**Background**

Warehouses that buffer goods on steel carrier pallets need to move them between conveyor stations and stands without forklifts. They want a driverless robot that drives under a standing pallet, lifts it, carries it and turns it. We sell through system integrators, who order a few at a time, commission on site and do the first service with ordinary tools.

**Goals**

- Carry 1,500 kg, with its centre up to 100 mm off the lifting axis and up to 1,500 mm above the floor.
- Enter under the pallet and carry it with at least 20 mm of free height each time. Lift within 10 s, and hold the load without power.
- Turn the loaded pallet relative to the robot, without end stops, a quarter turn within 4 s.
- Drive at least 1.2 m/s empty and 0.7 m/s loaded. Loaded, stop within 0.6 m if power fails.
- Work an 8-hour shift on a 48 V supply.
- Read location codes on the floor and the code under the middle of the pallet.

**Constraints**

- Pallet: 1,200 x 1,000 mm, on three runners 90 mm wide and 455 mm apart, parallel to the long side. Their undersides stand 570 mm above the floor.
- Clear width between stand legs: 1,050 mm. Empty, the robot turns on the spot within a 1,500 mm circle.
- Indoor concrete with a friction of 0.6, dips of 10 mm and steps of 5 mm. Robot and load together weigh 2,000 kg at most.
- People walk in the same aisles: ISO 3691-4 applies. Trained staff can push a stranded robot, even with a flat battery.
- 200 robots a year.
- The maker has sheet-metal, welding, machining and coating shops. Its suppliers cast, forge, mould, extrude, cut gears, heat-treat, plate and build electronics.

The designer's answer:

**What 1,500 kg does to the robot**

I allow 280 kg for the robot, so 1,780 kg or 17.5 kN stands on the floor. The hard case is a brake stop with the load 100 mm off centre and 1,500 mm high. The brakes give 0.75 m/s², which puts 1,500 x (9.81 x 0.1 + 0.75 x 1.22) = 2.8 kN m into the lift.

**A short lift under a tall pedestal**

The pallet always stands at 570 mm, so on a flat floor the pads need only 540 mm lowered and 600 mm raised. A scissor lift from a low body would travel several hundred millimetres for nothing. Folded to 15 degrees, it would need 15.5 / tan 15° = 58 kN of push. I take a 60 mm lift with a fixed pedestal on it, a tube of 356 x 6 mm.

The turntable lies under the pedestal, on the lift plate. On top of the pedestal, its motor and leads would have to go up there too. As it is, nothing electric turns and no slip ring is needed.

The deck is 5 mm plate on four 6 mm ribs. Six rubber pads stand over the two long ribs, where the runners cross them. In the hard case an outer pad carries up to 4.4 kN, 216 mm outside the cross rib. The 58 mm deep rib alone would see 4,400 x 216 / (6 x 58² / 6) = 283 MPa, and about 350 MPa at its lifting hole; the deck plate, as its top flange, roughly halves both. S355 yields at 355 MPa, so it bears the hard case; fatigue at the ribs' welds and holes has still to be worked out.

**Keeping the drive wheels on a wavy floor**

Two drive wheels at mid-length let the robot turn about its own middle. Four twin-wheel casters carry the rest. Six wheels fixed to the frame would lose drive grip in a dip. Sprung drive wheels would need about 6.6 kN of spring force loaded, and an empty robot weighs only 2.7 kN, so it would be lifted off its casters.

Instead, each drive wheel shares a rocker with a rear caster, and the front casters share a beam. The frame rests on three pivots. A rocker's pivot lies 185 mm from the wheel and 225 mm from the caster, so the wheel takes 55%: 3.3 kN, against 2.7 kN on the caster.

In the hard case the front pivot carries 5.4 + 2.5 + 2.9 = 10.8 kN. Its two double-row bearings are rated 14 kN static each. Each front caster then carries 5.4 kN of its 5.9 kN rating, which is a thin margin. Heavier front casters are needed, with a rating that covers the shock of a step too; they may want more room in beam and floor. The 20 mm beam is 48 mm deep at its weakest section, 180 mm from the caster: 5,400 x 180 / (20 x 48² / 6) = 127 MPa.

Bronze guides on the rails take fore-and-aft knocks on the beam, so its pivot doesn't.

**Traction and stopping**

A 1 kW servo through a 21:1 right-angle reducer turns each 200 mm wheel at 143 rpm, or 1.5 m/s. Rated torque is 3.2 x 21 x 0.95 = 64 N m a wheel, which gives 1.28 kN of thrust and 0.7 m/s² loaded. At up to 0.1 m/s the drivers allow 160 N m, or 3.2 kN.

A 100 mm caster under 2.7 kN needs 1.3 kN to climb 5 mm, so a pair needs 2.6 kN. With the load 100 mm forward the pair needs 3.8 kN, more than the wheels give.

The motors' spring brakes hold 3.2 N m each: 2 x 3.2 x 21 / 0.1 = 1.34 kN. The reducer's output bearings carry the wheel directly. Its tread is TPU, a polyurethane, moulded onto an aluminium hub.

**Four screws round an open middle**

Both cameras need the lift's axis: one reads the floor, the other looks up through the pedestal. That rules out one central screw or cylinder. A hydraulic lift would also sink through any valve leak.

Four Tr30x6 screws stand on a 400 mm circle. Their lead angle is atan(6 / (π x 27)) = 4 degrees, so greased bronze nuts hold the load without power. A hollow 112-tooth idler round the camera opening links the four 48-tooth screw gears, and a 24-tooth pinion drives one of them.

The 750 W servo gives 2.4 x 40 x 0.88 = 84 N m at the screws. At 33% efficiency that lifts at least 28 kN, against 15.5 kN needed. Speed is 3,000 / 40 x 6 = 450 mm/min.

One screw can carry 3.9 + 3.7 + 2.4 = 10 kN in the hard case, so each stands on a thrust bearing. Two chromed posts in bronze bushes take side loads and carry the hard stops.

**Turning the pallet**

An evenly loaded pallet has an inertia of about 1,500 x (1.2² + 1.0²) / 12 = 305 kg m². A 400 W servo at 350:1 gives 1.3 x 350 x 0.85 = 387 N m, enough to reach 30 degrees/s in half a second. At the 700 N m peak the pinion sees 100 N m and 4.3 kN. Its reducer is rated 160 N m and 6 kN.

**Plate, bar and bought units at 200 a year**

- Frame, arms, pedestal and deck are S355, nearly all laser-cut, then welded and powder-coated. Tabs and slots locate the rails, the rear bulkhead and the deck's ribs.
- No seat is milled on the whole frame. The rocker pads are welded to the rear bulkhead and milled as one bridge of 756 x 200 mm; the beam pad and lift blocks are finished singly.
- Lift base and lift plate have their seats bored and spot-faced in one set-up each, because gear centres and guides depend on them.
- Gears are hobbed; the small ones are case-hardened. Screws, nuts, posts and bushes are turned.
- Skirts and end panels are rolled sheet. Both top covers are vacuum-formed in ABS over one tool.
- Servos, reducers, casters, slewing ring, battery, drivers, scanner and safety controller are bought.

**Power, leads and people**

The 60 Ah lithium iron phosphate battery lies across the rear. Four drivers stand on the front bulkhead, which takes their heat, and share one bus bar. The bus bar's supply cables run along a bracket on one rail. The turntable motor's leads hang free for the lift's stroke.

A safety scanner looks forward over 180 degrees. Switching edges run round both ends and give 20 mm. Astern there is only the edge, so the robot creeps at 0.1 m/s. The pallet stands out 140 mm beyond the edges on each side and turns where no scanner looks, so it could hit someone. Two scanners at opposite corners must watch all round it, which costs a second unit and, as the casters fill the corners, longer ends.

A key switch releases the wheel brakes through the safety controller. A 24 V inlet in the same panel feeds controls and brakes when the battery is flat.

**Building it and getting back in**

The lift is built on a bench and hoisted onto two dowels and four shimmed blocks. To time the screws, the plate rests on its stops, each screw is turned until its nut bears, and its gear goes on at the nearest tooth. Half a tooth is 3.75 degrees, or 0.06 mm of height. The nut turns in slotted holes to take that out.

Running gear, lift and electrics go in from above, then skirts, covers and pedestal. Six grease nipples need the covers off every 500 hours, which is a chore I accept. A 3 mm hexagon key and a grease gun do it, so the first service needs only ordinary tools.

**Check against the brief**

- Payload 1,500 kg: missed until the front casters are heavier. The load cases above cover deck and front beam; rockers, screws, lift plate and welds have still to be worked out, and weld stresses to be tested. With the load 100 mm aft and 1,500 mm high, the front casters lift at about 0.8 m/s². The drivers' ramp is therefore held to 0.5 m/s², but a brake stop astern at 0.75 m/s² leaves little margin. So the safety controller holds the loaded robot to 0.1 m/s astern. A stop from 0.1 m/s lifts the centre by 0.1² / (2 x 9.81) = 0.5 mm at most, and tipping takes 1,200 x (0.8 / 9.81)² / 2 = 4 mm. But when it is pushed, the brakes fall in only at 0.3 m/s, which could lift it by 4.6 mm. Loaded and astern, that limit must come down to 0.1 m/s; then it is 1.1 mm even if a push brings it to 0.15 m/s before the brakes hold.
- Free height 20 mm: met on a flat floor, 30 mm entering and 30 mm carrying. Missed with both front casters in a 10 mm dip: the pallet's front end sinks 10 x 685 / 595 = 11.5 mm, which leaves 18.5 mm. With one drive wheel and the caster behind it in the dip, a corner of the pallet sinks 5 x (600 / 340 + 910 / 595) = 16.5 mm, which leaves 13.5 mm. The lift needs a longer stroke.
- Lift within 10 s: met, 60 / 7.5 = 8 s. Holding without power: met by the screws, with the servo's spring brake behind them.
- Quarter turn within 4 s: met, about 3.5 s, without end stops.
- Speed: met, 1.5 m/s empty and 0.8 m/s loaded.
- Loaded stop within 0.6 m: met by the brakes' torque, 0.8² / (2 x 0.75) = 0.43 m, and 0.08 m more if the brakes take 0.1 s to fall in. Each brake takes 1,780 x 0.8² / 4 = 285 J a stop, which the servo's maker has to confirm. With the load high and forward the wheels need a friction of about 0.4.
- 8-hour shift: to be tested. The battery allows 2,880 / 8 = 360 W on average.
- Codes: both cameras have a free view. Reading in motion, and through the deck's pane, which can mirror the ring light, is to be tested.
- Width 1,050 mm and turning circle 1,500 mm: 920 mm over the bumpers and about 1,315 mm as drawn; both to be checked again with the scanners and longer ends.
- Dips of 10 mm: met. A rocker swings 410 x sin 1.7° = 12 mm before its buffers touch. With both wheels in the dip the frame tilts too, and the buffers are just pressed.
- Steps of 5 mm: met with the load centred. Going astern with the load 100 mm aft, the wheels have nothing in hand, so that isn't shown to pass. The drivers must allow more torque there; grip would bear 14.5 x 0.55 x 0.6 = 4.8 kN. Missed from rest, taken square, with the load well forward; then the robot must arrive rolling or aslant. More torque wouldn't help in that case, as grip ends at (17.5 - 7.9) x 0.55 x 0.6 = 3.2 kN. Question to the buyer: will that do, or is a larger body with larger casters wanted?
- 2,000 kg in all: estimated at about 1,800 kg, to be weighed.
- ISO 3691-4: missed until scanners watch all round the load; the rest to be assessed.
- Pushing a stranded robot: provided for, effort to be tested.

**Not yet in the model below**

- Needed before release: heavier front casters, scanners all round with longer ends to hold them, a longer lift stroke, more torque for steps astern, the lower limit for pushing, and the buyer's answer on steps.

design.py (build123d, millimetres) builds the pieces and their assembly, and ends with product, the parts list, where each made piece names the folder of its shop programs. Its other words: bodies: what moves as one, the first standing still; joins: how the copies of a body hold; joints: a tree, each at 0 in the pose drawn; stops: copies that meet at the end of a range; couples: gears, screws, belts and cables; rolls: how it runs on the floor; cables: drawn only; order: each copy with the way it comes from, and how far; show: about six seconds of the product at work; along: threaded on before the wire is fixed; carries: the load of its use; yearly: how many are made in a year; spec: the ratings, loads, sizes and flows of such a product; drives: what moves each axis; tools: tool points with their payload. Part 1 of 5:

FILE: design.py
"""Pallet-lifting under-ride warehouse robot for 1,500 kg, pedestal version.

x runs across, y lengthwise with the front at -y, z up from the floor. The deck stands raised.
"""

import math
from collections import namedtuple
from functools import cache

from build123d import *


UP = (Align.CENTER, Align.CENTER, Align.MIN)
DOWN = (Align.CENTER, Align.CENTER, Align.MAX)


def polar(radius, angle):
    return radius * math.cos(math.radians(angle)), radius * math.sin(math.radians(angle))


def circle_of(count, diameter, start=0):
    return [polar(diameter / 2, start + 360 * k / count) for k in range(count)]


def pair(x, y):
    return [(-x, y), (x, y)]


def quad(x, y):
    return pair(x, -y) + pair(x, y)


def around(centres, points):
    return [(cx + x, cy + y) for cx, cy in centres for x, y in points]


# ---------------------------------------------------------------- fasteners and fits
CLEAR = {3: 3.4, 4: 4.5, 5: 5.5, 6: 6.6, 8: 9, 10: 11, 12: 12.5}
PITCH = {3: 0.5, 4: 0.7, 5: 0.8, 6: 1, 8: 1.25, 10: 1.5}
CAP_HEAD = {3: (5.5, 2.5), 4: (7, 3), 5: (8.5, 4), 6: (10, 5), 8: (13, 6), 10: (16, 8)}  # ISO 4762: diameter, key
BUTTON_HEAD = {4: (7.6, 2.2, 2.5), 5: (9.5, 2.75, 3), 8: (14, 4.4, 5)}  # ISO 7380: diameter, height, key
BUTTON_FLANGE = (11.8, 1)  # ISO 7380-2 M5
CLINCH, CLINCH_SHANK, CLINCH_H = {4: (5.4, 7.9), 5: (6.4, 8.7)}, 0.9, 2  # self-clinching nuts: hole, body
SUNK_KEY, SUNK_HEAD = {6: 4, 8: 5}, 2.24  # ISO 10642: key, head over thread
WASHER = (8.4, 16, 1.6)  # ISO 7089 M8
KEYWAY = {14: (5, 3, 2.3), 19: (6, 3.5, 2.8), 20: (6, 3.5, 2.8), 22: (6, 3.5, 2.8)}  # DIN 6885: width, depth in shaft, in hub
Clip = namedtuple("Clip", "t groove slot lug band hole gap")  # DIN 471
CLIP = {20: Clip(1.2, 19, 1.3, 4, 2.6, 2, 3.6), 100: Clip(3, 96.5, 3.15, 9.6, 9, 3.5, 9.8)}
Bearing = namedtuple("Bearing", "bore outside width ring")
B4205, B6005, B61820 = Bearing(25, 52, 18, 33.6), Bearing(25, 47, 12, 32), Bearing(100, 125, 13, 108.8)
B51105, THRUST_BALL, THRUST_BALLS, THRUST_R = Bearing(25, 42, 11, 26), 6.35, 14, 0.6
LEAD_IN = 0.5  # chamfer of bores, spigots and shaft ends
PLATE_BREAK, SHEET_BREAK = 0.5, 0.3  # off the cut edges that a hand meets: milled on plate, brushed by hand on sheet before it is formed
PLAY = 0.05  # off a spigot or a sliding shaft
GRIP = 0.01  # on a bearing's journal, k6
SEAT_GRIP = 0.02  # off a bearing's seat, N7, and a shaft's keyway, P9
BOND = 0.05  # on the seat of the thin bearing, for retaining compound
PRESS = 0.05  # on a pressed pin
SHRINK = 0.02  # on the shaft of a pinion that goes on warm, m6
TAB_L, TAB_PLAY = 40, 0.2  # tabs and slots of the welded frame
FACING = 0.5  # milled off raw plate where a seat must be flat
SPOT = 2  # a spot face is so much wider than what stands on it
NIPPLE_THREAD, NIPPLE_HEX, NIPPLE_HEAD, GREASE_WAY = (6, 5.5), (7, 3), (6.5, 7.5), 3  # DIN 71412 A

# ---------------------------------------------------------------- outline of the body
HALF_W, HALF_L = 430, 570
CORNER_R, END_ANGLE = 120, 18  # each end is one arc of twice that angle between two corners
ROLL_FLAT = 4  # straight between two rolled radii
END_R = CORNER_R + (HALF_W - CORNER_R - polar(ROLL_FLAT, END_ANGLE)[0]) / polar(1, END_ANGLE)[1]
CORNER_X = HALF_W - CORNER_R
CORNER_Y = HALF_L - END_R + polar(END_R - CORNER_R, END_ANGLE)[0] - polar(ROLL_FLAT, END_ANGLE)[1]

# ---------------------------------------------------------------- skirts, end panels, covers
SKIN_T = 2
SKIRT_Z, SKIRT_TOP, BAND_TOP = 28, 205, 100
FLANK_ANGLE, FLANK_R = 36, 12  # where on the corner the tall flank drops to the band
ARCH_LOW, ARCH_HIGH = 150, 108  # half length of the wheel arch, below and above
SILL_T = 3
BUMPER_Z, BUMPER_TOP, BUMPER_T, BUMPER_END, BUMPER_R = 27, 65, 10, 156, 7
BUMPER_GIVE = 20  # all round, its foam stands so far out from its carrier, and gives that far
BUMPER_SCREWS_X, BUMPER_SCREW_Y, BUMPER_LEAD_X, BUMPER_SLEEVE = (-270, 0, 270), 230, 252, (8, 4)
PANEL_IN, PANEL_Z, PANEL_TOP, PANEL_ANGLE = 15, 90, 215, 50
WINDOW_W, WINDOW_R, SCANNER_WINDOW, CHARGER_WINDOW = 96, 6, (106, 205), (120, 182)
SLIT_W, SLIT_Z, SLIT_H = 384, 175, 18  # the scanner looks out through it, over 180 degrees
CONTROLS_Z, STOP_X, BUTTON_X = 150, 285, 128
SERVICE_X, MAIN_X, MAIN_Z = 88, -285, 178  # brake release key, 24 V inlet and main switch in the rear panel
LAMP_ANGLE, LAMP_SIZE, LAMP_SCREWS, LAMP_LEAD = 25, (12, 84, 8), 30, 6
COVER_T, COVER_IN, COVER_Z, COVER_TOP, COVER_DRAFT, COVER_R = 3, 2, 207, 230, 3, 12
HUMP_CORNERS = ((320, 254), (118, 392))  # one quarter of the octagon, at its foot
HUMP_TOP, HUMP_DRAFT, HUMP_CORNER_R, HUMP_EDGE_R, HUMP_FOOT_R = 340, 4, 16, 8, 6
OPENING_D, COVER_SEAM = 430, 2
COLLAR_D, COLLAR_GAP = 470, 4  # the dark ring round the column; no finger enters its gap (ISO 13857)
HUMP_SIDE_X, HUMP_SIDE_Y, HUMP_END_SCREW = 292, (82, 190), (62, 358)  # the screws of one quarter
BRACKET_T = 3  # all small bent brackets; inner radius the same
SHELF_TOP = COVER_Z
RIM_STANDOFF, HUMP_STANDOFF = COVER_TOP - COVER_T - SHELF_TOP, HUMP_TOP - COVER_T - SHELF_TOP
POST_W, POST_FOOT, POST_FOOT_HOLE, POST_LIP, POST_LIP_HOLE = 40, 46, 37, 28, 20
SIDE_POST_Y, PANEL_POST_X, SKIRT_FOOT_X, SKIRT_FOOT_H = 300, 215, 75, 40
GUARD_X, GUARD_W, GUARD_TOP, GUARD_FOOT, GUARD_HOLE = 405, 34, 218, 30, 18

# ---------------------------------------------------------------- welded frame
FLOOR_Z, FLOOR_T, FLOOR_IN = 26, 5, 3
FLOOR_TOP = FLOOR_Z + FLOOR_T
CASTER_WELL, WHEEL_WELL_X, WHEEL_WELL_Y, CAMERA_WELL, WELL_R, WELL_CORNER_R = 170, 352, 88, 80, 10, 2
RAIL_X, RAIL_T, RAIL_TOP, RAIL_TAIL_TOP = 231, 6, 125, 55  # x of its inner face
RAIL_NOSE, RAIL_END, RAIL_TABS, FORK_Z, FORK_W = -464, 490, (-330, 0, 300), 76, 28  # the front beam passes a fork in each rail's nose
FRONT_WALL_Y, FRONT_WALL_T, FRONT_WALL_R, FRONT_WALL_LIP = -290, 4, 8, 30
CABLE_SLOT_X, CABLE_SLOT_Z, CABLE_SLOT, GROMMET_WALL, GROMMET_LIP = 203, 128, (32, 88), 1, 3
REAR_WALL_Y, REAR_WALL_T, REAR_WALL_TOP, REAR_WALL_LOW, REAR_WALL_DROP, REAR_WALL_TAB = 236, 8, 105, 52, (245, 290), 120
PAD_T, SEAT_PAD_X, SEAT_PAD_L, SEAT_PAD_TONGUE, BEAM_PAD_W = 15, (275, 310, 345, 378), 200, 130, 80
PAD_TOP = FLOOR_TOP + PAD_T
CHANNEL_DEPTH, CHANNEL_END, CHANNEL_R = 2, 296, 9  # its shoulders set both seats of a pivot in line
SEAT_Z = PAD_TOP - CHANNEL_DEPTH
BLOCK_W, BLOCK_H, BLOCK_L, BLOCK_THREAD, BLOCK_DOWEL, DOWEL_STOCK = 25, 40, 120, 18, 14, 0.1
BLOCK_TOP, SHIM_T = FLOOR_TOP + BLOCK_H, 1
HUMP_BRACKET_Z, HUMP_BRACKET_STRIP = 85, 22
TIE_Z, TIE_SPAN, TIE_SLOT, TIE_BAND, TIE_ROOM = (186, 300), 40, (6, 3), (3.6, 1.2), 14  # two cable lanes run along the hump brackets
BATTERY_STOP = (260, 12, 15)

# ---------------------------------------------------------------- running gear
WHEEL_D, WHEEL_W, WHEEL_X = 200, 60, 390
AXLE_Z = WHEEL_D / 2
HUB_D, HUB_RIM, HUB_WEB, HUB_SEAT_X, HUB_BORE, HUB_CIRCLE, HUB_SCREWS, TREAD_EDGE = 184, 8, 16, 392, 32, 58, 6, 3
CAP_D, CAP_H, CAP_SPIGOT, CAP_EDGE = 42, 10, 5, 2
ARM_T, ARM_X, PIVOT_Y = 20, 340, 185  # rockers, beam and pivots
CASTER_X, CASTER_Y, CASTER_H, CASTER_HOLES, CASTER_PAD, CASTER_PAD_T = 330, 410, 130, 40, 104, 15
CASTER_PLATE, CASTER_PLATE_T, CASTER_RACE, CASTER_RACE_H = 100, 6, 76, 10
CASTER_D, CASTER_TYRE, CASTER_GAP, CASTER_TRAIL, CASTER_LEG, CASTER_AXLE = 100, 28, 4, 25, 5, 12
ARM_HEAD, ARM_BELLY, ARM_BACK, ARM_FLAT, ARM_R = 52, 36, 30, 100, 4  # from the wheel's or the pivot's axis
ARM_NECK, ARM_TIP, ARM_WINDOW, ARM_WINDOW_AT = 38, 18, (52, 34), -98
ARM_LAND = CASTER_H + CASTER_PAD_T - AXLE_Z  # the underside that carries a caster pad
ARM_LAND_L = (58, 40)  # of it, before and behind the caster's axis
BEAM_BACK, BEAM_WAIST = (185, 44), ((150, -4), (250, 2))  # the beam stays low as far as the rails' forks
BEAM_GUIDE, BEAM_GUIDE_SCREW, BEAM_GUIDE_SLOT, BEAM_PLAY = (30, 48, 10), 12, 4, 0.3  # two bronze blocks in each fork are set to the beam with a feeler
BEAM_GUIDES = around([(-CASTER_Y, RAIL_TOP - BEAM_GUIDE[1] / 2)], pair((ARM_T + BEAM_GUIDE[0]) / 2 + BEAM_PLAY, 0))  # y and z on a rail
BEAM_GUIDE_HOLES = [(0, -BEAM_GUIDE_SCREW), (0, BEAM_GUIDE_SCREW)]
PIN_D, PIN_COLLAR, SEAT_GAP = 30, 33, 3
SEAT_T, SEAT_W, SEAT_FOOT, SEAT_FOOT_H, SEAT_SCREW, SEAT_LIP_D, SEAT_R = 20, 62, 110, 14, 45, 45, 5
SEAT_FACE, SEAT_BORE = ARM_T / 2 + SEAT_GAP, B4205.outside - SEAT_GRIP
BUFFER_D, BUFFER_H, BUFFER_STUD, BUFFER_AT = 25, 15, 10, 85
ROCK, KEEL = 3, 68  # degrees each way: a buffer takes the last one, then the end of the arm's keel lands on the pad
KEEL_DEPTH = ARM_R + (AXLE_Z - PAD_TOP - ARM_R - polar(KEEL - ARM_R, ROCK)[1]) / polar(1, ROCK)[0]

# ---------------------------------------------------------------- servos and reducers, as sold
Servo = namedtuple("Servo", "frame length flange pilot circle screw shaft reach")
DRIVE_SERVO = Servo(80, 190, 10, 70, 90, 6, 19, 35)
LIFT_SERVO = Servo(80, 170, 10, 70, 90, 6, 19, 35)
TURN_SERVO = Servo(60, 135, 8, 50, 70, 5, 14, 30)
SERVO_PILOT_H, SERVO_PLUG, SERVO_PLUG_AT = 3, (18, 18, 34), 14
Reducer = namedtuple("Reducer", "box depth drop neck pilot pilot_h circle screw journal servo ratio")
DRIVE_GEAR = Reducer(104, 90, 45, 0, 80, 22, 110, 10, 50, DRIVE_SERVO, 21)
LIFT_GEAR = Reducer(82, 110, 69, 88, 60, 6, 75, 6, 28, LIFT_SERVO, 20)
TURN_GEAR = Reducer(90, 104, 64, 112, 80, 6, 100, 6, 30, TURN_SERVO, 50)
OUTPUT_FLANGE, OUTPUT_SPIGOT, SHAFT_END = 74, 10, 4
BEVEL_ANGLE, UNIT_GAP = 62, 0.1
COLLAR_WALL, COLLAR_L, CLAMP_SLIT, CLAMP_OFF, CLAMP_SEAT, CLAMP_ACCESS = 14, 16, 1.5, 5, 6, 10  # the input's clamping collar, with its M5 screw

# ---------------------------------------------------------------- lift
STROKE, OVERTRAVEL = 60, 3
MODULE, BACKLASH = 2.5, 0.08  # backlash: off each gear's teeth
IDLER_TEETH, SCREW_TEETH, LIFT_TEETH = 112, 48, 24
GEAR_Z, GEAR_W, GEAR_BORE, GEAR_HUB = 42, 20, 20, 31
SCREW_CIRCLE = MODULE * (IDLER_TEETH + SCREW_TEETH)
SCREWS = circle_of(4, SCREW_CIRCLE, -45)
LIFT_PINION = (SCREWS[0][0], SCREWS[0][1] - MODULE * (SCREW_TEETH + LIFT_TEETH) / 2)
GUIDES = circle_of(2, SCREW_CIRCLE)
BASE_T, BASE_W, BASE_L, BASE_EAR, BASE_R = 12, 460, 404, 100, 12
BASE_FACE = BLOCK_TOP + SHIM_T - FACING + BASE_T  # its raw top
BASE_TOP = BASE_FACE - FACING  # its seats, spot-faced after welding
BASE_Z = BASE_TOP - BASE_T  # where the housings end under it
BASE_END_WINDOW, BASE_END_WINDOW_Y, BASE_SIDE_WINDOW, BASE_SIDE_WINDOW_X = (176, 76), 146, (56, 136), 138
BASE_RIB_Y, BASE_RIB, BASE_RIB_TIP, BASE_RIB_FLAT, BASE_RIB_TAB = 89, (456, 45, 10), 12, 140, 50  # two ribs carry the screws' load out to the blocks
BLOCK_X, BLOCK_Y, BLOCK_SCREW = RAIL_X - BLOCK_W / 2, 140, 32
BASE_SCREWS = around(quad(BLOCK_X, BLOCK_Y), [(0, -BLOCK_SCREW), (0, BLOCK_SCREW)])
BASE_LAND, BASE_LANDS = 40, quad(BLOCK_X + 5, BLOCK_Y - BLOCK_L / 2 + 9)  # milled under it, from here to its ends
BASE_DOWELS, DOWEL_SLOT = [(BLOCK_X, -BLOCK_Y), (BLOCK_X, BLOCK_Y)], 2  # the second dowel of a pair stands in a slot
HOUSING_D, HOUSING_FLANGE, HOUSING_FLANGE_H, HOUSING_H, HOUSING_CIRCLE = 58, 84, 10, 33, 71
HOUSING_RELIEF, HOUSING_RELIEF_H, HOUSING_THROAT, THRUST_Z, THRUST_ROOM = 40, 3, 30, 14, 43
HOUSING_HOLES = circle_of(4, HOUSING_CIRCLE, 45)
SEAL_D, SEAL_H, DUST_RING = 50, 7, (82, 112, 7)  # a shaft seal shuts each thrust bearing in, and a foam ring the gears
TR_D, TR_LEAD, TR_ROOT, TR_NUT_BORE, TR_NUT_ROOT, TR_TIP, TR_ANGLE = 30, 6, 23, 24, 31, 2, 30  # ISO 2904 Tr30x6
SCREW_COLLAR, SCREW_COLLAR_H, SCREW_NECK, THREAD_Z, SCREW_TOP, SCREW_KEY = 38, 8, 22, 156, 262, 20
SCREW_Z, CENTRE_HOLE = GEAR_Z - SHAFT_END, 6
IDLER_CLAMP_HOLES = circle_of(4, 236, 22.5)  # they hold the blank on mill and hobber
IDLER_HOLES, IDLER_HOLE_D, IDLER_CIRCLE, IDLER_LIP, IDLER_LIP_D = 8, 48, 198, 4, 119
IDLER_HUB_D, IDLER_HUB_BORE, IDLER_FLANGE, IDLER_FLANGE_H, IDLER_HUB_Z = 108, 86, 136, 8, 36
IDLER_SEAT, IDLER_HUB_HOLES = B61820.outside + BOND, circle_of(4, 122, 45)
IDLER_BEARING_Z = GEAR_Z + GEAR_W - IDLER_LIP - B61820.width
PLATE_Z, PLATE_T, PLATE_HOLE, PLATE_LOBE, PLATE_EAR, PLATE_R = 278, 15, 196, 84, 116, 15
PLATE_W = 2 * SCREWS[0][0] + PLATE_LOBE  # a full square, with a nut in each round corner
PLATE_FACE = PLATE_Z - FACING  # its raw underside; the seats in it are spot-faced
PLATE_TOP = PLATE_FACE + PLATE_T
RIDER_SPIGOT, RIDER_SPIGOT_H, RIDER_FLANGE, RIDER_FLANGE_H, RIDER_CIRCLE = 46, 4, 76, 10, 62  # nuts and guide bushes alike
RIDER_HOLES = circle_of(4, RIDER_CIRCLE, 45)
RIDER_SLOT = 6  # the slots for a nut's screws let it turn 5 degrees each way, more than half a tooth of its screw's gear
NUT_D, NUT_L = 44, 55
BUSH_D, BUSH_L, BUSH_ROOM, BUSH_ROOM_L, BUSH_NIPPLE = 48, 80, 40, 27, 45
GUIDE_D, GUIDE_PLAY, GUIDE_FOOT, GUIDE_SPIGOT, GUIDE_THREAD, GUIDE_CAP, GUIDE_CAP_H = 30, 0.1, 40, 20, 22, 38, 8
GUIDE_FLANGE, GUIDE_FLANGE_H, GUIDE_FLATS, GUIDE_HOLES = 88, 14, 58, quad(*polar(34, 60))  # its flats clear the rails
GUIDE_STOP = PLATE_Z - BUSH_L - STROKE - OVERTRAVEL
GUIDE_TOP = PLATE_Z - BUSH_ROOM_L + OVERTRAVEL
SWITCH_D, SWITCH_L, SWITCH_GAP, SWITCH_NUT = 12, 75, 2, (18, 6)
LIMIT_Y, LIMIT_W, LIMIT_FOOT, LIMIT_RIM, LIMIT_HOLES = -48, 42, 30, 13, pair(12, -21)
LIMIT_Z = (PLATE_Z - BUSH_L - STROKE, PLATE_Z - BUSH_L)  # the end of the left guide bush passes a switch at each end of the stroke
BRIDGE_TOP, BRIDGE_SPAN, BRIDGE_W, BRIDGE_FOOT, BRIDGE_HOLES = 165, 146, 64, 26, quad(20, 90)
CAMERA_D, CAMERA_H, CAMERA_LENS, CAMERA_LENS_H, CAMERA_EARS = 50, 32, 34, 20, 66

# ---------------------------------------------------------------- turntable
RING_TEETH, TURN_TEETH, TURN_W, TURN_BORE = 140, 20, 25, 22  # ring and pinion
TURN_HUB, TURN_HUB_L, TURN_KEY, TURN_CAP, TURN_CAP_H = 38, 15, 36, 30, 7
RING_BORE, RING_RACE, RING_D, RING_H, RING_STEP, RING_BALL, RING_SPIGOT, RING_SPIGOT_H = 214, 270, 335, 42, 8, 14, 285, 3
RING_INNER_HOLES, RING_OUTER_HOLES, RING_DOWELS = circle_of(8, 236, 22.5), circle_of(8, 312, 22.5), circle_of(2, 236)
RING_COUNTERBORE, DOWEL_D, DOWEL_L, DOWEL_IN = (14, 9), 10, 24, 12
TURN_ASIDE = 4 * 360 / RING_TEETH  # four teeth off the middle, its reducer sinks past the battery
TURN_PINION = polar(MODULE * (RING_TEETH + TURN_TEETH) / 2, 90 + TURN_ASIDE)
RING_Z, RING_SEAT = PLATE_TOP - FACING, (208, 272)
ZERO_ANGLE, ZERO_R, ZERO_EAR = 135, 86, 40  # the zero switch looks up through the ring at two long lugs of the column's foot
LUG_W, LUG_TIPS, LUG_HOLES = 24, (76, 98), circle_of(4, 220, ZERO_ANGLE)
FOOT_Z, FOOT_T = RING_Z + RING_H, 10
FOOT_STOCK, FOOT_BORE, FOOT_FACED, FOOT_REBATE = 1, 282, 252, 4  # seat and rebate are milled after welding
COLUMN_D, COLUMN_WALL, COLUMN_SHORT = 356, 6, 1  # the tube goes round its foot, and ends short of the seat
HEAD_D, HEAD_T, HEAD_SEAM = 416, 20, 6  # the tube ends that far down in its head, for a second fillet weld
DECK_TOP, DECK_T, DECK_W, DECK_L, DECK_R, DECK_HOLE = 595, 5, 750, 950, 90, 200  # the deck's outline
DECK_Z = DECK_TOP - DECK_T
DECK_PANE, LIFTING_HOLE, LIFTING_Y = (230, 3), 20, 300
DECK_SCREWS = circle_of(8, 394, 22.5)
DECK_WINDOW, DECK_WINDOW_Y, DECK_SIDE_WINDOW, DECK_SIDE_WINDOWS = (400, 130), 328, (270, 60), quad(310, 215)
RIB_AT, RIB_T, RIB_H, RIB_TIP, RIB_L, RIB_TAB = 218, 6, 58, 16, 920, 120  # the ribs pass close by the head
DECK_PAD, DECK_PAD_Y = (130, 64, 5), 434
DECK_PADS = [p for row in (-1, 0, 1) for p in pair(RIB_AT, row * DECK_PAD_Y)]  # where the pallet's three runners cross the long ribs
LOAD_Z = DECK_TOP + DECK_PAD[2]

# ---------------------------------------------------------------- electrics
BATTERY_SIZE, BATTERY_PAD, BATTERY_PAD_X, BATTERY_PAD_Y, PAD_SQUEEZE = (460, 245, 160), (40, 100, 9.5), 205, 65, 3  # 3/8 inch foam, squeezed alike below and above
BATTERY_Y = REAR_WALL_Y + REAR_WALL_T + 1 + BATTERY_SIZE[1] / 2
BATTERY_Z = FLOOR_TOP + BATTERY_PAD[2] - PAD_SQUEEZE
BATTERY_PLUGS = {"plus": (-1, 45, 138, 22), "minus": (1, 45, 138, 22), "return": (-1, -22, 148, 10), "data": (-1, 5, 128, 12)}  # side, y, z, size
BATTERY_CHARGE, BATTERY_GRIP, BATTERY_GRIP_X, BATTERY_BAR = (160, 84, 20), (90, 130, 36), 105, (16, 10)
STRAP_Y, STRAP_L, STRAP_LEG_Y, STRAP_LEG, STRAP_FOOT, STRAP_HOLES = 314, 118, -20, 64, 28, (258, 20)
SHELF_W, SHELF_Y, SHELF_R, SHELF_SCREWS = 384, (-373, -218), 20, pair(178, -313)
DRIVER_SIZE, DRIVER_Z, DRIVER_PITCH, DRIVER_EARS = (84, 130, 34), 115, 90, 59
DRIVERS_X = [DRIVER_PITCH * (k - 1.5) for k in range(4)]  # lift, left wheel, right wheel, turntable
DRIVER_PLUGS = {"motor": (8, 41), "encoder": (8, 22), "bus left": (-18, -38), "bus right": (18, -38)}
DRIVER_TERMINALS, BUSBAR_SIZE, SHUNT_FUSE_SIZE = pair(14, -10), (316, 28, 14), (48, 28, 15)
PLUG_L = 12
CONTROLLER_AT, CONTROLLER_SIZE, BOARD_AT, BOARD_SIZE, BOARD_LIFT = (-92, -286), (118, 94, 40), (92, -276), (140, 110, 1.6), 10
CONTROLLER_HOLES, BOARD_HOLES = quad(65, 40), quad(65, 50)
CONTROLLER_PLUGS = (-44, -22, 0, 22, 44)
BOARD_PLUGS = {"scanner": (-51, -45), "inputs": (-22, -45), "outputs": (16, -45), "encoders": (47, -45),
               "front": (-62, -24), "controller": (-62, 2), "high": (-62, 27), "drivers": (62, 10),
               "low": (-46, 45), "square": (-24, 45), "rear": (4, 45), "supply": (26, 45), "coil": (40, 45), "inlet": (53, 45)}
JUNCTION_Y, JUNCTION_SIZE, JUNCTION_EARS, JUNCTION_PLUGS = 357, (88, 26, 18), 49, [12 * (k - 3) for k in range(7)]
POWER_Y, FUSE_X, FUSE_SIZE, CONTACTOR_SIZE, CONVERTER_X, CONVERTER_SIZE = 296, -125, (80, 30, 24), (52, 62), 120, (100, 62, 32)
FUSE_EARS, CONTACTOR_EARS, CONVERTER_EARS, EAR_T = 22, 33, 57, 3
SAFETY_AT, SHUNT_AT, FLOOR_UNIT, FLOOR_UNIT_EARS = (140, -492), (-140, -492), (76, 56, 80), 34  # safety controller and shunt regulator
RELAY_AT, RELAY_SIZE, RELAY_EARS = (140, 533), (60, 36, 46), 36
MAIN_BODY, MAIN_BARREL, MAIN_NUT, MAIN_KNOB, MAIN_GRIP, MAIN_SHAFT, MAIN_TURN = (50, 50, 36), 9, (28, 5), (40, 5), (10, 11), 8, 90
SENSOR_Y, SENSOR_W, SENSOR_Z, SENSOR_BRACKET_L, SENSOR_PIVOT_Z, SENSOR_EAR, SENSOR_SCREWS, SENSOR_FEET = 526, 80, 109, 44, 116, 8, 12, quad(24, 13)
SCANNER_Y, SCANNER_BASE_H, SCANNER_HEAD, CHARGER_SIZE, CHARGER_PINS = 538, 50, (62, 44), (48, 70), 16
SPEAKER_AT, SPEAKER_W, SPEAKER_H, SPEAKER_HOLES, GRILLE = (-378, -228), 66, 33, quad(26.5, 26.5), (11, 36)
STOP_HOLE, STOP_D, STOP_COLLAR, STOP_HEAD, STOP_RISE, STOP_TRAVEL, STOP_NUT, STOP_DEEP = 22.3, 22, (29.5, 11), (40, 19), 39, 5, (29, 6), 47
STOP_BARREL, STOP_BLOCK, STOP_SCREW = 13, (10, 38), 5.5
BUTTON_HOLE, BUTTON_D, BUTTON_HEAD_D, BUTTON_FACE, BUTTON_NUT, BUTTON_THREAD, BUTTON_DEEP = 19.2, 19, 22, 14.5, (22, 3), 16, 30
BUTTON_TRAVEL, BUTTON_TAB, BUTTON_TAB_PITCH = 2.5, (0.5, 2.8, 7), 4.75
KEY_SLOT, KEY_TURN, INLET_CAP = (1.5, 8), 45, 8

# ---------------------------------------------------------------- the load
CARRIER_SIZE, CARRIER_RUNNER, CARRIER_TOP, CARRIER_SOLE = (1200, 1000, 150), 90, 44, 28
CARRIER_OPENINGS = ((78, 382), (418, 562))
PALLET_SIZE, PALLET_BLOCK, PALLET_BOARD = (1120, 960, 140), (130, 110), 20
CARTON_H, CARTON_SEAM, CARTON_LAYERS = 131, 8, ((-280, 0, 280), (-140, 140), (-280, 0, 280), (-140, 140))


# ================================================================ sketches and cutters that several pieces share
def half_section(*points):
    """The half section (radius, height) of a turned piece."""
    with BuildSketch(Plane.XZ) as section:
        Polygon(*points, align=None)
    return section.sketch


def rims(part, *circles):
    """The round edges about z at these (diameter, height)."""
    edges = part.edges().filter_by(GeomType.CIRCLE)
    return [e for e in edges for d, z in circles if abs(e.radius - d / 2) < 1e-3 and (e.arc_center - Vector(0, 0, z)).length < 1e-3]


def mouths(part, z, *diameters):
    """The edges of all holes of these diameters in the face at z."""
    edges = part.edges().filter_by(GeomType.CIRCLE)
    return [e for e in edges if e.is_closed and abs(e.arc_center.Z - z) < 1e-3 and any(abs(2 * e.radius - d) < 1e-3 for d in diameters)]


def plate_edges(part):
    """The edges of a flat plate's two faces."""
    faces = part.faces().sort_by(Axis.Z)
    return faces[0].edges() + faces[-1].edges()


def sheet_edges(part):
    """The edges of a formed skin's outline and windows, on both its sides; its round holes are covered by what sits in them."""
    across = lambda edge: abs(edge.length - SKIN_T) < 0.1
    cut_faces = [face for face in part.faces() if any(across(e) for e in face.edges())]
    return [e for face in cut_faces for e in face.edges() if not across(e) and not e.is_closed]


def bent_section(plane, points, thickness=BRACKET_T, radius=BRACKET_T):
    """The section of bent sheet along these points of its middle."""
    with BuildSketch(plane) as section:
        with BuildLine():
            FilletPolyline(*points, radius=radius + thickness / 2)
        trace(line_width=thickness)
    return section.sketch


def blind_thread(d, depth):
    """A tapped hole down from z = 0, with its tap drill's run-out and point."""
    core, drilled = (d - PITCH[d]) / 2, depth + 3 * PITCH[d]
    with BuildPart() as hole:
        revolve(half_section((0, 0), (d / 2, 0), (d / 2, -depth), (core, -depth), (core, -drilled), (0, -drilled - core / math.tan(math.radians(59)))), Axis.Z)
    return hole.part


def gear_outline(teeth):
    """Involute spur teeth of 20 degrees, one of them on +x."""
    pitch = MODULE * teeth / 2
    base, tip, root = polar(pitch, 20)[0], pitch + MODULE, pitch - 1.25 * MODULE
    involute = lambda r: math.degrees(math.tan(math.acos(base / r)) - math.acos(base / r))
    half = lambda r: math.degrees((math.pi * MODULE / 2 - BACKLASH) / (2 * pitch)) + involute(pitch) - involute(max(r, base))
    low, step = max(base, root), 360 / teeth
    edges = []
    for k in range(teeth):
        flank = lambda r, side: polar(r, k * step + side * half(r))
        for side in (-1, 1):
            edges.append(Edge.make_three_point_arc(flank(low, side), flank((low + tip) / 2, side), flank(tip, side)))
            if low > root:
                edges.append(Edge.make_line(flank(root, side), flank(low, side)))
        edges.append(Edge.make_three_point_arc(flank(tip, -1), flank(tip, 0), flank(tip, 1)))
        edges.append(Edge.make_three_point_arc(flank(root, 1), polar(root, (k + 0.5) * step), polar(root, (k + 1) * step - half(root))))
    return Face(Wire(edges))


def hub_keyway(shaft):
    width, _, depth = KEYWAY[shaft]
    with BuildSketch() as keyway:
        Rectangle(shaft / 2 + depth, width, align=(Align.MIN, Align.CENTER))
    return keyway.sketch


def thread_turn(root, mouth):
    """One turn of the trapezoidal groove between two diameters, right-handed; it starts on +x at z = 0."""
    wide = TR_TIP + abs(mouth - root) * math.tan(math.radians(TR_ANGLE / 2))
    with BuildPart() as turn:
        with BuildLine() as path:
            Helix(TR_LEAD, TR_LEAD, root / 2)
        sweep(half_section((root / 2, -TR_TIP / 2), (mouth / 2, -wide / 2), (mouth / 2, wide / 2), (root / 2, TR_TIP / 2)), path.line, is_frenet=True)
    return turn.part


def end_outline(inset, start=0):
    """The plan of one end of the body, that far inside its skin, from y = start on."""
    corner, end = CORNER_R - inset, END_R - inset
    arc_end = Vector(0, HALF_L - END_R) + polar(end, 90 - END_ANGLE)
    turn_in = Vector(CORNER_X, CORNER_Y) + polar(corner, 90 - END_ANGLE)
    with BuildSketch() as plan:
        with BuildLine():
            RadiusArc((0, HALF_L - inset), arc_end, end)
            Line(arc_end, turn_in)
            RadiusArc(turn_in, (HALF_W - inset, CORNER_Y), corner)
            Polyline((HALF_W - inset, CORNER_Y), (HALF_W - inset, start), (0, start), (0, HALF_L - inset))
        make_face()
        mirror(about=Plane.YZ)
    return plan.sketch


def end_sector(angle):
    """All of the end that lies between the two corners' radii at that angle from y."""
    far = Vector(CORNER_X, CORNER_Y) + polar(HALF_W, 90 - angle)
    with BuildSketch() as sector:
        Polygon((-CORNER_X, CORNER_Y), (CORNER_X, CORNER_Y), (far.X, far.Y), (-far.X, far.Y), align=None)
    return sector.sketch


def facing(point, way, across=None):
    """A place whose z points that way."""
    return Plane(point, x_dir=across, z_dir=way).location


def on_skin(centre, radius, angle, z):
    """A place on an arc of the plan, at that angle from y: its z points outward and its y up."""
    x, y = polar(1, 90 - angle)
    return facing((centre[0] + radius * x, centre[1] + radius * y, z), (x, y, 0), (-y, x, 0))


def on_end(x, z, inset):
    return on_skin((0, HALF_L - END_R), END_R - inset, math.degrees(math.asin(x / (END_R - inset))), z)


def on_corner(side, angle, z, inset):
    return on_skin((side * CORNER_X, CORNER_Y), CORNER_R - inset, side * angle, z)


def on_side(side, y, z, inset):
    return on_skin((0, y), HALF_W - inset, side * 90, z)


def sag(half_width, radius):
    """How far a flat face of that half width stands off a hollow of that radius."""
    return radius - math.sqrt(radius**2 - half_width**2)


def spot(place, x=0, y=0, z=0):
    """Where a point of a placed piece lies."""
    return tuple((place * Pos(x, y, z)).position)


# Brackets of the shell, at the rear end. A bracket's back lies on z = 0, its y points up from the floor plate.
ENDS = [Rot(0, 0, 180), Rot(0, 0, 0)]  # front, rear
SIDE_POSTS = [on_side(side, SIDE_POST_Y, FLOOR_TOP, SKIN_T) for side in (-1, 1)]
PANEL_POSTS = [on_end(side * PANEL_POST_X, FLOOR_TOP, PANEL_IN + SKIN_T + sag(POST_W / 2, END_R - PANEL_IN)) for side in (-1, 1)]
SKIRT_FEET = [on_end(side * SKIRT_FOOT_X, FLOOR_TOP, SKIN_T + sag(POST_W / 2, END_R)) for side in (-1, 1)]
SHELL_FEET = [spot(end * post, z=-POST_FOOT_HOLE)[:2] for end in ENDS for post in PANEL_POSTS + SIDE_POSTS + SKIRT_FEET]
RIM_SCREWS = [spot(post, z=-POST_LIP_HOLE)[:2] for post in PANEL_POSTS + SIDE_POSTS]
HUMP_SCREWS = [p for y in HUMP_SIDE_Y for p in pair(HUMP_SIDE_X, y)] + pair(*HUMP_END_SCREW)
BUMPER_MID = (BUMPER_Z + BUMPER_TOP) / 2
BUMPER_SCREWS = [on_end(x, BUMPER_MID, 0) for x in BUMPER_SCREWS_X] + [on_side(side, BUMPER_SCREW_Y, BUMPER_MID, 0) for side in (-1, 1)]
LAMPS = [on_corner(side, LAMP_ANGLE, CONTROLS_Z, PANEL_IN) for side in (-1, 1)]
BUTTONS = [on_end(side * BUTTON_X, CONTROLS_Z, PANEL_IN) for side in (-1, 1)]
STOP, MAIN = on_end(STOP_X, CONTROLS_Z, PANEL_IN), on_end(MAIN_X, MAIN_Z, PANEL_IN)
RELEASE, INLET = (on_end(side * SERVICE_X, CONTROLS_Z, PANEL_IN) for side in (-1, 1))
GUARD_SCREWS = quad(GUARD_X, ARCH_LOW + GUARD_HOLE)
SENSOR_BRACKET_SCREWS = around([(0, -SENSOR_Y), (0, SENSOR_Y)], SENSOR_FEET)
STRAP_SCREWS = around([(0, STRAP_Y + STRAP_LEG_Y)], quad(*STRAP_HOLES))
FLOOR_UNIT_SCREWS = around([SAFETY_AT, SHUNT_AT], [(0, -FLOOR_UNIT_EARS), (0, FLOOR_UNIT_EARS)]) + around([RELAY_AT], pair(RELAY_EARS, 0))
SEAT_HOLES = quad(SEAT_SCREW, SEAT_FACE + SEAT_T / 2)  # about a pivot whose pin lies along y
JUNCTION_SCREWS = pair(JUNCTION_EARS, JUNCTION_Y)
POWER_SCREWS = [(FUSE_X, POWER_Y + s * FUSE_EARS) for s in (-1, 1)] + [(0, POWER_Y + s * CONTACTOR_EARS) for s in (-1, 1)] + around([(CONVERTER_X, POWER_Y)], pair(CONVERTER_EARS, 0))
SHELF_NUTS = around([CONTROLLER_AT], CONTROLLER_HOLES) + pair(JUNCTION_EARS, -JUNCTION_Y)
HUMP_BRACKET_HOLE = HUMP_SIDE_X - RAIL_X - RAIL_T
HUMP_BRACKET_HOLES = [(HUMP_BRACKET_HOLE, side * y) for y in HUMP_SIDE_Y for side in (-1, 1)]
HUMP_LEGS = (-HUMP_SIDE_Y[0], HUMP_SIDE_Y[0])
ZERO_SWITCH = polar(ZERO_R, ZERO_ANGLE)
# Seats that are spot-faced in the set-up that bores them: places, bore, and the diameter that stands on them.
BASE_SEATS = ((GUIDES, GUIDE_SPIGOT, GUIDE_FLANGE), (SCREWS, HOUSING_D, HOUSING_FLANGE), ([LIFT_PINION], LIFT_GEAR.pilot, LIFT_GEAR.neck), ([(0, 0)], IDLER_HUB_D, IDLER_FLANGE))
PLATE_SEATS = ((SCREWS + GUIDES, RIDER_SPIGOT, PLATE_LOBE), ([TURN_PINION], TURN_GEAR.pilot, PLATE_EAR))


# ================================================================ welded frame
@cache
def make_floor_plate():
    """It is the bottom flange of the rails and bulkheads, which carry the load out to the pivots."""
    with BuildPart() as floor:
        with BuildSketch() as flat:
            add(end_outline(FLOOR_IN))
            mirror(about=Plane.XZ)
            with Locations(pair(HALF_W, 0)):
                RectangleRounded(2 * (HALF_W - WHEEL_WELL_X), 2 * WHEEL_WELL_Y, WELL_R, mode=Mode.SUBTRACT)
            fillet(flat.vertices().filter_by(lambda v: abs(v.X) > HALF_W - 2 * FLOOR_IN and abs(abs(v.Y) - WHEEL_WELL_Y) < 1e-3), WELL_CORNER_R)
            with Locations(quad(CASTER_X, CASTER_Y)):
                Circle(CASTER_WELL / 2, mode=Mode.SUBTRACT)
            Circle(CAMERA_WELL / 2, mode=Mode.SUBTRACT)
            with Locations([p for y in RAIL_TABS for p in pair(RAIL_X + RAIL_T / 2, y)]):
                Rectangle(RAIL_T + TAB_PLAY, TAB_L + TAB_PLAY, mode=Mode.SUBTRACT)
            with Locations(pair(REAR_WALL_TAB, REAR_WALL_Y + REAR_WALL_T / 2)):
                Rectangle(TAB_L + TAB_PLAY, REAR_WALL_T + TAB_PLAY, mode=Mode.SUBTRACT)
            with Locations(around([SPEAKER_AT], [(0, 0)] + circle_of(6, GRILLE[1]))):  # the speaker's grille
                Circle(GRILLE[0] / 2, mode=Mode.SUBTRACT)
        extrude(amount=FLOOR_T)
        chamfer(plate_edges(floor), PLATE_BREAK)
        with Locations(SHELL_FEET + GUARD_SCREWS + SENSOR_BRACKET_SCREWS + STRAP_SCREWS):
            Hole(5 / 2)
        with Locations(around([SPEAKER_AT], SPEAKER_HOLES) + FLOOR_UNIT_SCREWS):
            Hole(4 / 2)
    return floor.part


@cache
def make_rail():
    """x is the robot's y, and y rises from the floor plate's top."""
    fork, top, tail = (z - FLOOR_TOP for z in (FORK_Z, RAIL_TOP, RAIL_TAIL_TOP))
    with BuildPart() as rail:
        with BuildSketch() as flat:
            Polygon((RAIL_NOSE, 0), (RAIL_END, 0), (RAIL_END, tail), (REAR_WALL_Y, tail), (REAR_WALL_Y, top), (RAIL_NOSE, top), align=None)
            with Locations((-CASTER_Y, fork)):
                Rectangle(FORK_W, top, align=(Align.CENTER, Align.MIN), mode=Mode.SUBTRACT)
            fillet(flat.vertices().filter_by(lambda v: v.Y > 0 and abs(v.X - REAR_WALL_Y) > 1), WELL_R / 2)
            with Locations([(y, 0) for y in RAIL_TABS]):
                Rectangle(TAB_L, 2 * (FLOOR_T - 1))
        extrude(amount=RAIL_T / 2, both=True)
        with Locations([(y, z - FLOOR_TOP) for y, z in around(BEAM_GUIDES, BEAM_GUIDE_HOLES)]):
            Hole(8 / 2)
    return rail.part


@cache
def make_rear_bulkhead():
    """It straddles the rails' tails, and its ends stand on the seat pads as gussets. The three are welded and milled as one before they go into the frame."""
    top, low, tail = REAR_WALL_TOP - FLOOR_TOP, REAR_WALL_LOW - FLOOR_TOP, RAIL_TAIL_TOP - FLOOR_TOP + TAB_PLAY
    (knee, end), inside, outside = REAR_WALL_DROP, RAIL_X - TAB_PLAY / 2, RAIL_X + RAIL_T + TAB_PLAY / 2
    with BuildPart() as wall:
        with BuildSketch() as flat:
            Polygon((0, 0), (inside, 0), (inside, tail), (outside, tail), (outside, PAD_T), (end, PAD_T), (end, low), (knee, top), (0, top), align=None)
            fillet(flat.vertices().filter_by(lambda v: v.X > outside + 1 and v.Y > PAD_T + 1), WELL_R / 2)
            with Locations((REAR_WALL_TAB, 0)):
                Rectangle(TAB_L, 2 * (FLOOR_T - 1))
            mirror(about=Plane.YZ)
        extrude(amount=REAR_WALL_T / 2, both=True)
    return wall.part


@cache
def make_front_bulkhead():
    """Its rear face lies on y = 0; the drivers stand on its front, and its lip carries the front shelf."""
    mid, top = -FRONT_WALL_T / 2, SHELF_TOP - BRACKET_T - FLOOR_TOP
    with BuildPart() as wall:
        extrude(bent_section(Plane.YZ, [(mid, 0), (mid, top + mid), (-FRONT_WALL_LIP, top + mid)], FRONT_WALL_T, FRONT_WALL_R), RAIL_X, both=True)
        with BuildSketch(Plane.XZ):
            with Locations(pair(CABLE_SLOT_X, CABLE_SLOT_Z - FLOOR_TOP)):
                SlotOverall(CABLE_SLOT[1], CABLE_SLOT[0], rotation=90)
            with Locations([(x, DRIVER_Z - FLOOR_TOP + s * DRIVER_EARS) for x in DRIVERS_X for s in (-1, 1)]):
                Circle(4 / 2)
        extrude(amount=FRONT_WALL_T, mode=Mode.SUBTRACT)
        with Locations([(x, y - FRONT_WALL_Y, top) for x, y in SHELF_SCREWS]):
            Hole(4 / 2, FRONT_WALL_T)
    return wall.part


@cache
def make_seat_pad():
    """Under a rocker's pivot: its top lies on z = 0, y points outward, and its tongue reaches the rail."""
    (root, inner, outer, edge), rail = (x - ARM_X for x in SEAT_PAD_X), RAIL_X + RAIL_T - ARM_X
    half = [(SEAT_PAD_TONGUE / 2, rail), (SEAT_PAD_TONGUE / 2, root), (SEAT_PAD_L / 2, inner), (SEAT_PAD_L / 2, outer), (SEAT_PAD_TONGUE / 2, edge)]
    with BuildPart() as pad:
        with BuildSketch() as flat:
            Polygon(*half, *[(-x, y) for x, y in reversed(half)], align=None)
            fillet(flat.vertices().filter_by(lambda v: v.Y > rail + 1), WELL_R / 2)
        extrude(amount=-PAD_T)
        with BuildSketch():
            with Locations((0, CHANNEL_END - ARM_X)):
                RectangleRounded(SEAT_FOOT, SEAT_PAD_L, CHANNEL_R, align=(Align.CENTER, Align.MIN))
        extrude(amount=-CHANNEL_DEPTH, mode=Mode.SUBTRACT)
        with Locations(SEAT_HOLES):
            Hole(10 / 2)
        with Locations(pair(BUFFER_AT, 0)):
            Hole(6 / 2)
    return pad.part


@cache
def make_beam_pad():
    with BuildPart() as pad:
        Box(2 * RAIL_X, BEAM_PAD_W, PAD_T, align=DOWN)
        Box(SEAT_FOOT, BEAM_PAD_W, CHANNEL_DEPTH, align=DOWN, mode=Mode.SUBTRACT)
        with Locations(SEAT_HOLES):
            Hole(10 / 2)
        with Locations(pair(BUFFER_AT, 0)):
            Hole(6 / 2)
    return pad.part


@cache
def make_lift_block():
    """It is finished first; then the jig holds it by its top and its holes, and it is welded in at its two ends only."""
    with BuildPart() as block:
        Box(BLOCK_W, BLOCK_L, BLOCK_H, align=DOWN)
        with Locations((0, -BLOCK_SCREW), (0, BLOCK_SCREW)):
            add(blind_thread(8, BLOCK_THREAD), mode=Mode.SUBTRACT)
        cone = (DOWEL_D / 2 - DOWEL_STOCK) / math.tan(math.radians(70))
        revolve(half_section((0, 0), (DOWEL_D / 2, 0), (DOWEL_D / 2, -BLOCK_DOWEL), (DOWEL_D / 2 - DOWEL_STOCK, -BLOCK_DOWEL),
                             (DOWEL_D / 2 - DOWEL_STOCK, -BLOCK_THREAD), (0, -BLOCK_THREAD - cone)), Axis.Z, mode=Mode.SUBTRACT)
    return block.part


@cache
def make_lift_shim():
    """One on each block, picked from 0.7 to 1.3 thick, brings the four tops into one plane within 0.05."""
    with BuildPart() as shim:
        with BuildSketch():
            RectangleRounded(BLOCK_W, BLOCK_L, BRACKET_T)
        extrude(amount=SHIM_T)
        Hole(CLEAR[DOWEL_D] / 2)
        with Locations((0, -BLOCK_SCREW), (0, BLOCK_SCREW)):
            Hole(CLEAR[8] / 2)
    return shim.part


@cache
def make_hump_bracket():
    """The backs of its two legs lie on x = 0 against a rail; the humps of both covers rest on its top, z = 0."""
    mid = BRACKET_T / 2
    with BuildPart() as bracket:
        for y in HUMP_LEGS:
            extrude(bent_section(Plane.XZ.offset(y), [(mid, HUMP_BRACKET_Z - HUMP_TOP + COVER_T), (mid, -mid), (HUMP_BRACKET_HOLE, -mid)]), POST_W / 2, both=True)
        with BuildSketch():
            with Locations((HUMP_BRACKET_HOLE, 0)):
                SlotCenterToCenter(2 * HUMP_SIDE_Y[1], HUMP_BRACKET_STRIP, rotation=90)
        extrude(amount=-BRACKET_T)
        with Locations(HUMP_BRACKET_HOLES):
            Hole(CLINCH[5][0] / 2)
        with BuildSketch(Plane.YZ):
            with Locations([(y, z + s * TIE_SPAN / 2 - HUMP_TOP + COVER_T) for y in HUMP_LEGS for z in TIE_Z for s in (-1, 1)]):
                SlotOverall(TIE_SLOT[0] + TIE_SLOT[1], TIE_SLOT[1])
        extrude(amount=BRACKET_T, mode=Mode.SUBTRACT)
    return bracket.part


@cache
def make_battery_stop():
    with BuildPart() as stop:
        Box(*BATTERY_STOP, align=UP)
    return stop.part


# ================================================================ running gear
def keel(side):
    """One half of an arm's underside at its pivot, from the middle outward: the hard stop, and the flat over the buffer."""
    return [(side * KEEL, -KEEL_DEPTH), (side * KEEL, -ARM_BELLY), (side * ARM_FLAT, -ARM_BELLY)]


def caster_end(caster):
    """The end of an arm over a caster that far from the pivot, from its underside round to its back."""
    land, tip = caster - ARM_LAND_L[0], caster + ARM_LAND_L[1]
    return [(land, ARM_LAND), (tip, ARM_LAND), (tip, ARM_LAND + ARM_TIP), (land + ARM_TIP, ARM_LAND + ARM_NECK), (land - ARM_TIP, ARM_LAND + ARM_NECK)]

@cache
def make_rocker_arm():
    """About its pivot: x points to the rear, y up."""
    wheel = -PIVOT_Y
    with BuildPart() as arm:
        with BuildSketch() as flat:
            Polygon((wheel - ARM_HEAD, -ARM_HEAD), (wheel + ARM_HEAD, -ARM_HEAD), *reversed(keel(-1)), *keel(1), *caster_end(CASTER_Y - PIVOT_Y),
                    (KEEL, ARM_BACK), (-KEEL, ARM_BACK), (wheel + ARM_HEAD, ARM_HEAD), (wheel - ARM_HEAD, ARM_HEAD), align=None)
            fillet(flat.vertices(), ARM_R)
            with Locations((ARM_WINDOW_AT, 0)):
                SlotOverall(*ARM_WINDOW, mode=Mode.SUBTRACT)
        extrude(amount=ARM_T / 2, both=True)
        Hole(PIN_D / 2)
        with Locations((wheel, 0)):
            Hole(DRIVE_GEAR.pilot / 2)
            with Locations(circle_of(4, DRIVE_GEAR.circle, 45)):
                Hole(CLEAR[DRIVE_GEAR.screw] / 2)
        chamfer([e for z in (-ARM_T / 2, ARM_T / 2) for e in mouths(arm, z, PIN_D, DRIVE_GEAR.pilot)], LEAD_IN)
    return arm.part


@cache
def make_front_beam():
    """A knock on one caster goes through the beam guides into the rails, not into the pivot."""
    half = [*keel(1), *BEAM_WAIST, *caster_end(CASTER_X), BEAM_BACK]
    with BuildPart() as beam:
        with BuildSketch() as flat:
            Polygon(*half, *[(-x, y) for x, y in reversed(half)], align=None)
            fillet(flat.vertices(), ARM_R)
        extrude(amount=ARM_T / 2, both=True)
        Hole(PIN_D / 2)
        chamfer(mouths(beam, ARM_T / 2, PIN_D), LEAD_IN)
    return beam.part


@cache
def make_beam_guide():
    """It lies on a rail with z = 0. Its slots take up the beam's thickness and the scatter of welding, 2 each way."""
    with BuildPart() as guide:
        Box(*BEAM_GUIDE, align=UP)
        with BuildSketch():
            with Locations(BEAM_GUIDE_HOLES):
                SlotCenterToCenter(BEAM_GUIDE_SLOT, CLEAR[8])
        extrude(amount=BEAM_GUIDE[2], mode=Mode.SUBTRACT)
    return guide.part


@cache
def make_caster_pad():
    with BuildPart() as pad:
        with BuildSketch():
            RectangleRounded(CASTER_PAD, CASTER_PAD, WELL_R)
        extrude(amount=CASTER_PAD_T)
        with Locations(quad(CASTER_HOLES, CASTER_HOLES)):
            Hole(8 / 2)
    return pad.part


@cache
def make_pivot_seat():
    """The bearing goes in at z = 0; y is up."""
    sole, foot = SEAT_Z - AXLE_Z, (SEAT_FOOT - PLAY) / 2
    half = [(foot, sole), (foot, sole + SEAT_FOOT_H), (SEAT_W / 2, sole + SEAT_FOOT_H), (SEAT_W / 2, SEAT_W / 2)]
    with BuildPart() as seat:
        with BuildSketch() as flat:
            Polygon(*half, *[(-x, y) for x, y in reversed(half)], align=None)
            fillet(flat.vertices().filter_by(lambda v: abs(v.X) < SEAT_SCREW), SEAT_R)
            chamfer(flat.vertices().group_by(Axis.Y)[0], LEAD_IN)
        extrude(amount=SEAT_T)
        Hole(SEAT_LIP_D / 2)
        Cylinder(SEAT_BORE / 2, B4205.width, align=UP, mode=Mode.SUBTRACT)
        chamfer(mouths(seat, 0, SEAT_BORE), LEAD_IN)
        with Locations([facing((x, sole, z), (0, -1, 0)) for x, z in pair(SEAT_SCREW, SEAT_T / 2)]):
            Hole(CLEAR[10] / 2)
    return seat.part


@cache
def make_pivot_pin():
    journal, seat, end = B4205.bore + GRIP, PIN_D + PRESS, SEAT_FACE + B4205.width + 1
    with BuildPart() as pin:
        revolve(half_section((0, -end), (journal / 2, -end), (journal / 2, -SEAT_FACE), (seat / 2, -SEAT_FACE), (seat / 2, ARM_T / 2), (PIN_COLLAR / 2, ARM_T / 2),
                             (PIN_COLLAR / 2, SEAT_FACE), (journal / 2, SEAT_FACE), (journal / 2, end), (0, end)), Axis.Z)
        chamfer(rims(pin, (journal, -end), (journal, end), (seat, -SEAT_FACE)), LEAD_IN)
    return pin.part


HUB_FACES = (WHEEL_X - WHEEL_W / 2 - HUB_SEAT_X, WHEEL_X + WHEEL_W / 2 - HUB_SEAT_X)


@cache
def make_wheel_hub():
    """z = 0 is the face that seats on the reducer's flange."""
    (inner, outer), rim, dish = HUB_FACES, HUB_D / 2, HUB_D / 2 - HUB_RIM
    with BuildPart() as hub:
        revolve(half_section((HUB_BORE / 2, 0), (dish - HUB_RIM, 0), (dish, -HUB_RIM), (dish, inner), (rim, inner), (rim, outer), (dish, outer),
                             (dish - outer + HUB_WEB, HUB_WEB), (HUB_BORE / 2, HUB_WEB)), Axis.Z)
        chamfer(rims(hub, (HUB_BORE, 0), (HUB_BORE, HUB_WEB)), LEAD_IN)
        with Locations(circle_of(HUB_SCREWS, HUB_CIRCLE, 30)):
            Hole(CLEAR[8] / 2)
    return hub.part


@cache
def make_wheel_tread():
    inner, outer = HUB_FACES
    with BuildPart() as tread:
        revolve(half_section((HUB_D / 2, inner), (WHEEL_D / 2, inner), (WHEEL_D / 2, outer), (HUB_D / 2, outer)), Axis.Z)
        fillet(rims(tread, (WHEEL_D, inner), (WHEEL_D, outer)), TREAD_EDGE)
    return tread.part


@cache
def make_hub_cap():
    spigot = HUB_BORE - 4 * PLAY
    with BuildPart() as cap:
        Cylinder(CAP_D / 2, CAP_H, align=UP)
        Cylinder(spigot / 2, CAP_SPIGOT, align=DOWN)
        chamfer(rims(cap, (CAP_D, CAP_H)), CAP_EDGE)
        chamfer(rims(cap, (spigot, -CAP_SPIGOT)), LEAD_IN)
        with Locations((0, 0, CAP_H)):
            CounterSinkHole(CLEAR[6] / 2, SUNK_HEAD * 6 / 2, counter_sink_angle=90)
    return cap.part


@cache
def wheel_guard_blank():
    """The arch over a drive wheel."""
    half = [(ARCH_HIGH, GUARD_TOP - FLOOR_TOP - SKIN_T / 2), (ARCH_LOW, SKIN_T / 2), (ARCH_LOW + GUARD_FOOT, SKIN_T / 2)]
    with BuildPart() as guard:
        extrude(bent_section(Plane.YZ, [(-y, z) for y, z in reversed(half)] + half, SKIN_T, SKIN_T), GUARD_W / 2, both=True)
        with Locations([(0, s * (ARCH_LOW + GUARD_HOLE)) for s in (-1, 1)]):
            Hole(CLEAR[5] / 2)
    return guard.part


@cache
def make_wheel_guard():
    with BuildPart() as guard:
        add(wheel_guard_blank())
        chamfer(sheet_edges(guard), SHEET_BREAK)
    return guard.part


# ================================================================ lift
@cache
def make_lift_base():
    """Its raw top lies on z = 0."""
    with BuildPart() as base:
        with BuildSketch() as flat:
            Rectangle(BASE_W, BASE_L)
            with Locations(LIFT_PINION):
                Rectangle(BASE_EAR, BASE_EAR)
            fillet(flat.vertices(), BASE_R)
            with Locations((0, -BASE_END_WINDOW_Y), (0, BASE_END_WINDOW_Y)):
                RectangleRounded(*BASE_END_WINDOW, 2 * BASE_R, mode=Mode.SUBTRACT)
            with Locations(pair(BASE_SIDE_WINDOW_X, 0)):
                RectangleRounded(*BASE_SIDE_WINDOW, 2 * BASE_R, mode=Mode.SUBTRACT)
        extrude(amount=-BASE_T)
        for points, bore, flange in BASE_SEATS:
            with Locations(points):
                CounterBoreHole(bore / 2, (flange + SPOT) / 2, FACING)
        with Locations(around([LIFT_PINION], circle_of(4, LIFT_GEAR.circle, 45))):
            Hole(CLEAR[LIFT_GEAR.screw] / 2)
        with BuildSketch():
            with Locations(quad(BASE_RIB_TAB, BASE_RIB_Y)):
                Rectangle(TAB_L + TAB_PLAY, BASE_RIB[2] + TAB_PLAY)
            with Locations(BASE_DOWELS[0]):
                Circle(DOWEL_D / 2 + GRIP)
            with Locations(BASE_DOWELS[1]):
                SlotCenterToCenter(DOWEL_SLOT, DOWEL_D + 2 * GRIP, rotation=90)
        extrude(amount=-BASE_T, mode=Mode.SUBTRACT)
        with BuildSketch(Plane.XY.offset(-BASE_T)):
            for x, y in BASE_LANDS:
                SlotCenterPoint((x, math.copysign(BASE_L / 2, y)), (x, y), BASE_LAND)
        extrude(amount=FACING, mode=Mode.SUBTRACT)
        chamfer(mouths(base, -FACING, IDLER_HUB_D, HOUSING_D, GUIDE_SPIGOT, LIFT_GEAR.pilot), LEAD_IN)
        with Locations(BASE_SCREWS):
            Hole(CLEAR[8] / 2)
        with Locations(around(GUIDES, GUIDE_HOLES)):
            Hole(8 / 2)
        with Locations(around(SCREWS, HOUSING_HOLES) + IDLER_HUB_HOLES):
            Hole(6 / 2)
        with Locations([(y, x) for x, y in BRIDGE_HOLES] + around([(GUIDES[1][0], LIMIT_Y)], LIMIT_HOLES)):
            Hole(5 / 2)
    return base.part


@cache
def make_base_rib():
    """It stands on y = 0."""
    long, high, thick = BASE_RIB
    half = [(long / 2, 0), (long / 2, BASE_RIB_TIP), (BASE_RIB_FLAT, high)]
    with BuildPart() as rib:
        with BuildSketch() as flat:
            Polygon(*half, *[(-x, y) for x, y in reversed(half)], align=None)
            fillet(flat.vertices().filter_by(lambda v: v.Y > 0), WELL_R / 2)
            with Locations(pair(BASE_RIB_TAB, 0)):
                Rectangle(TAB_L, BASE_T)
        extrude(amount=thick / 2, both=True)
    return rib.part
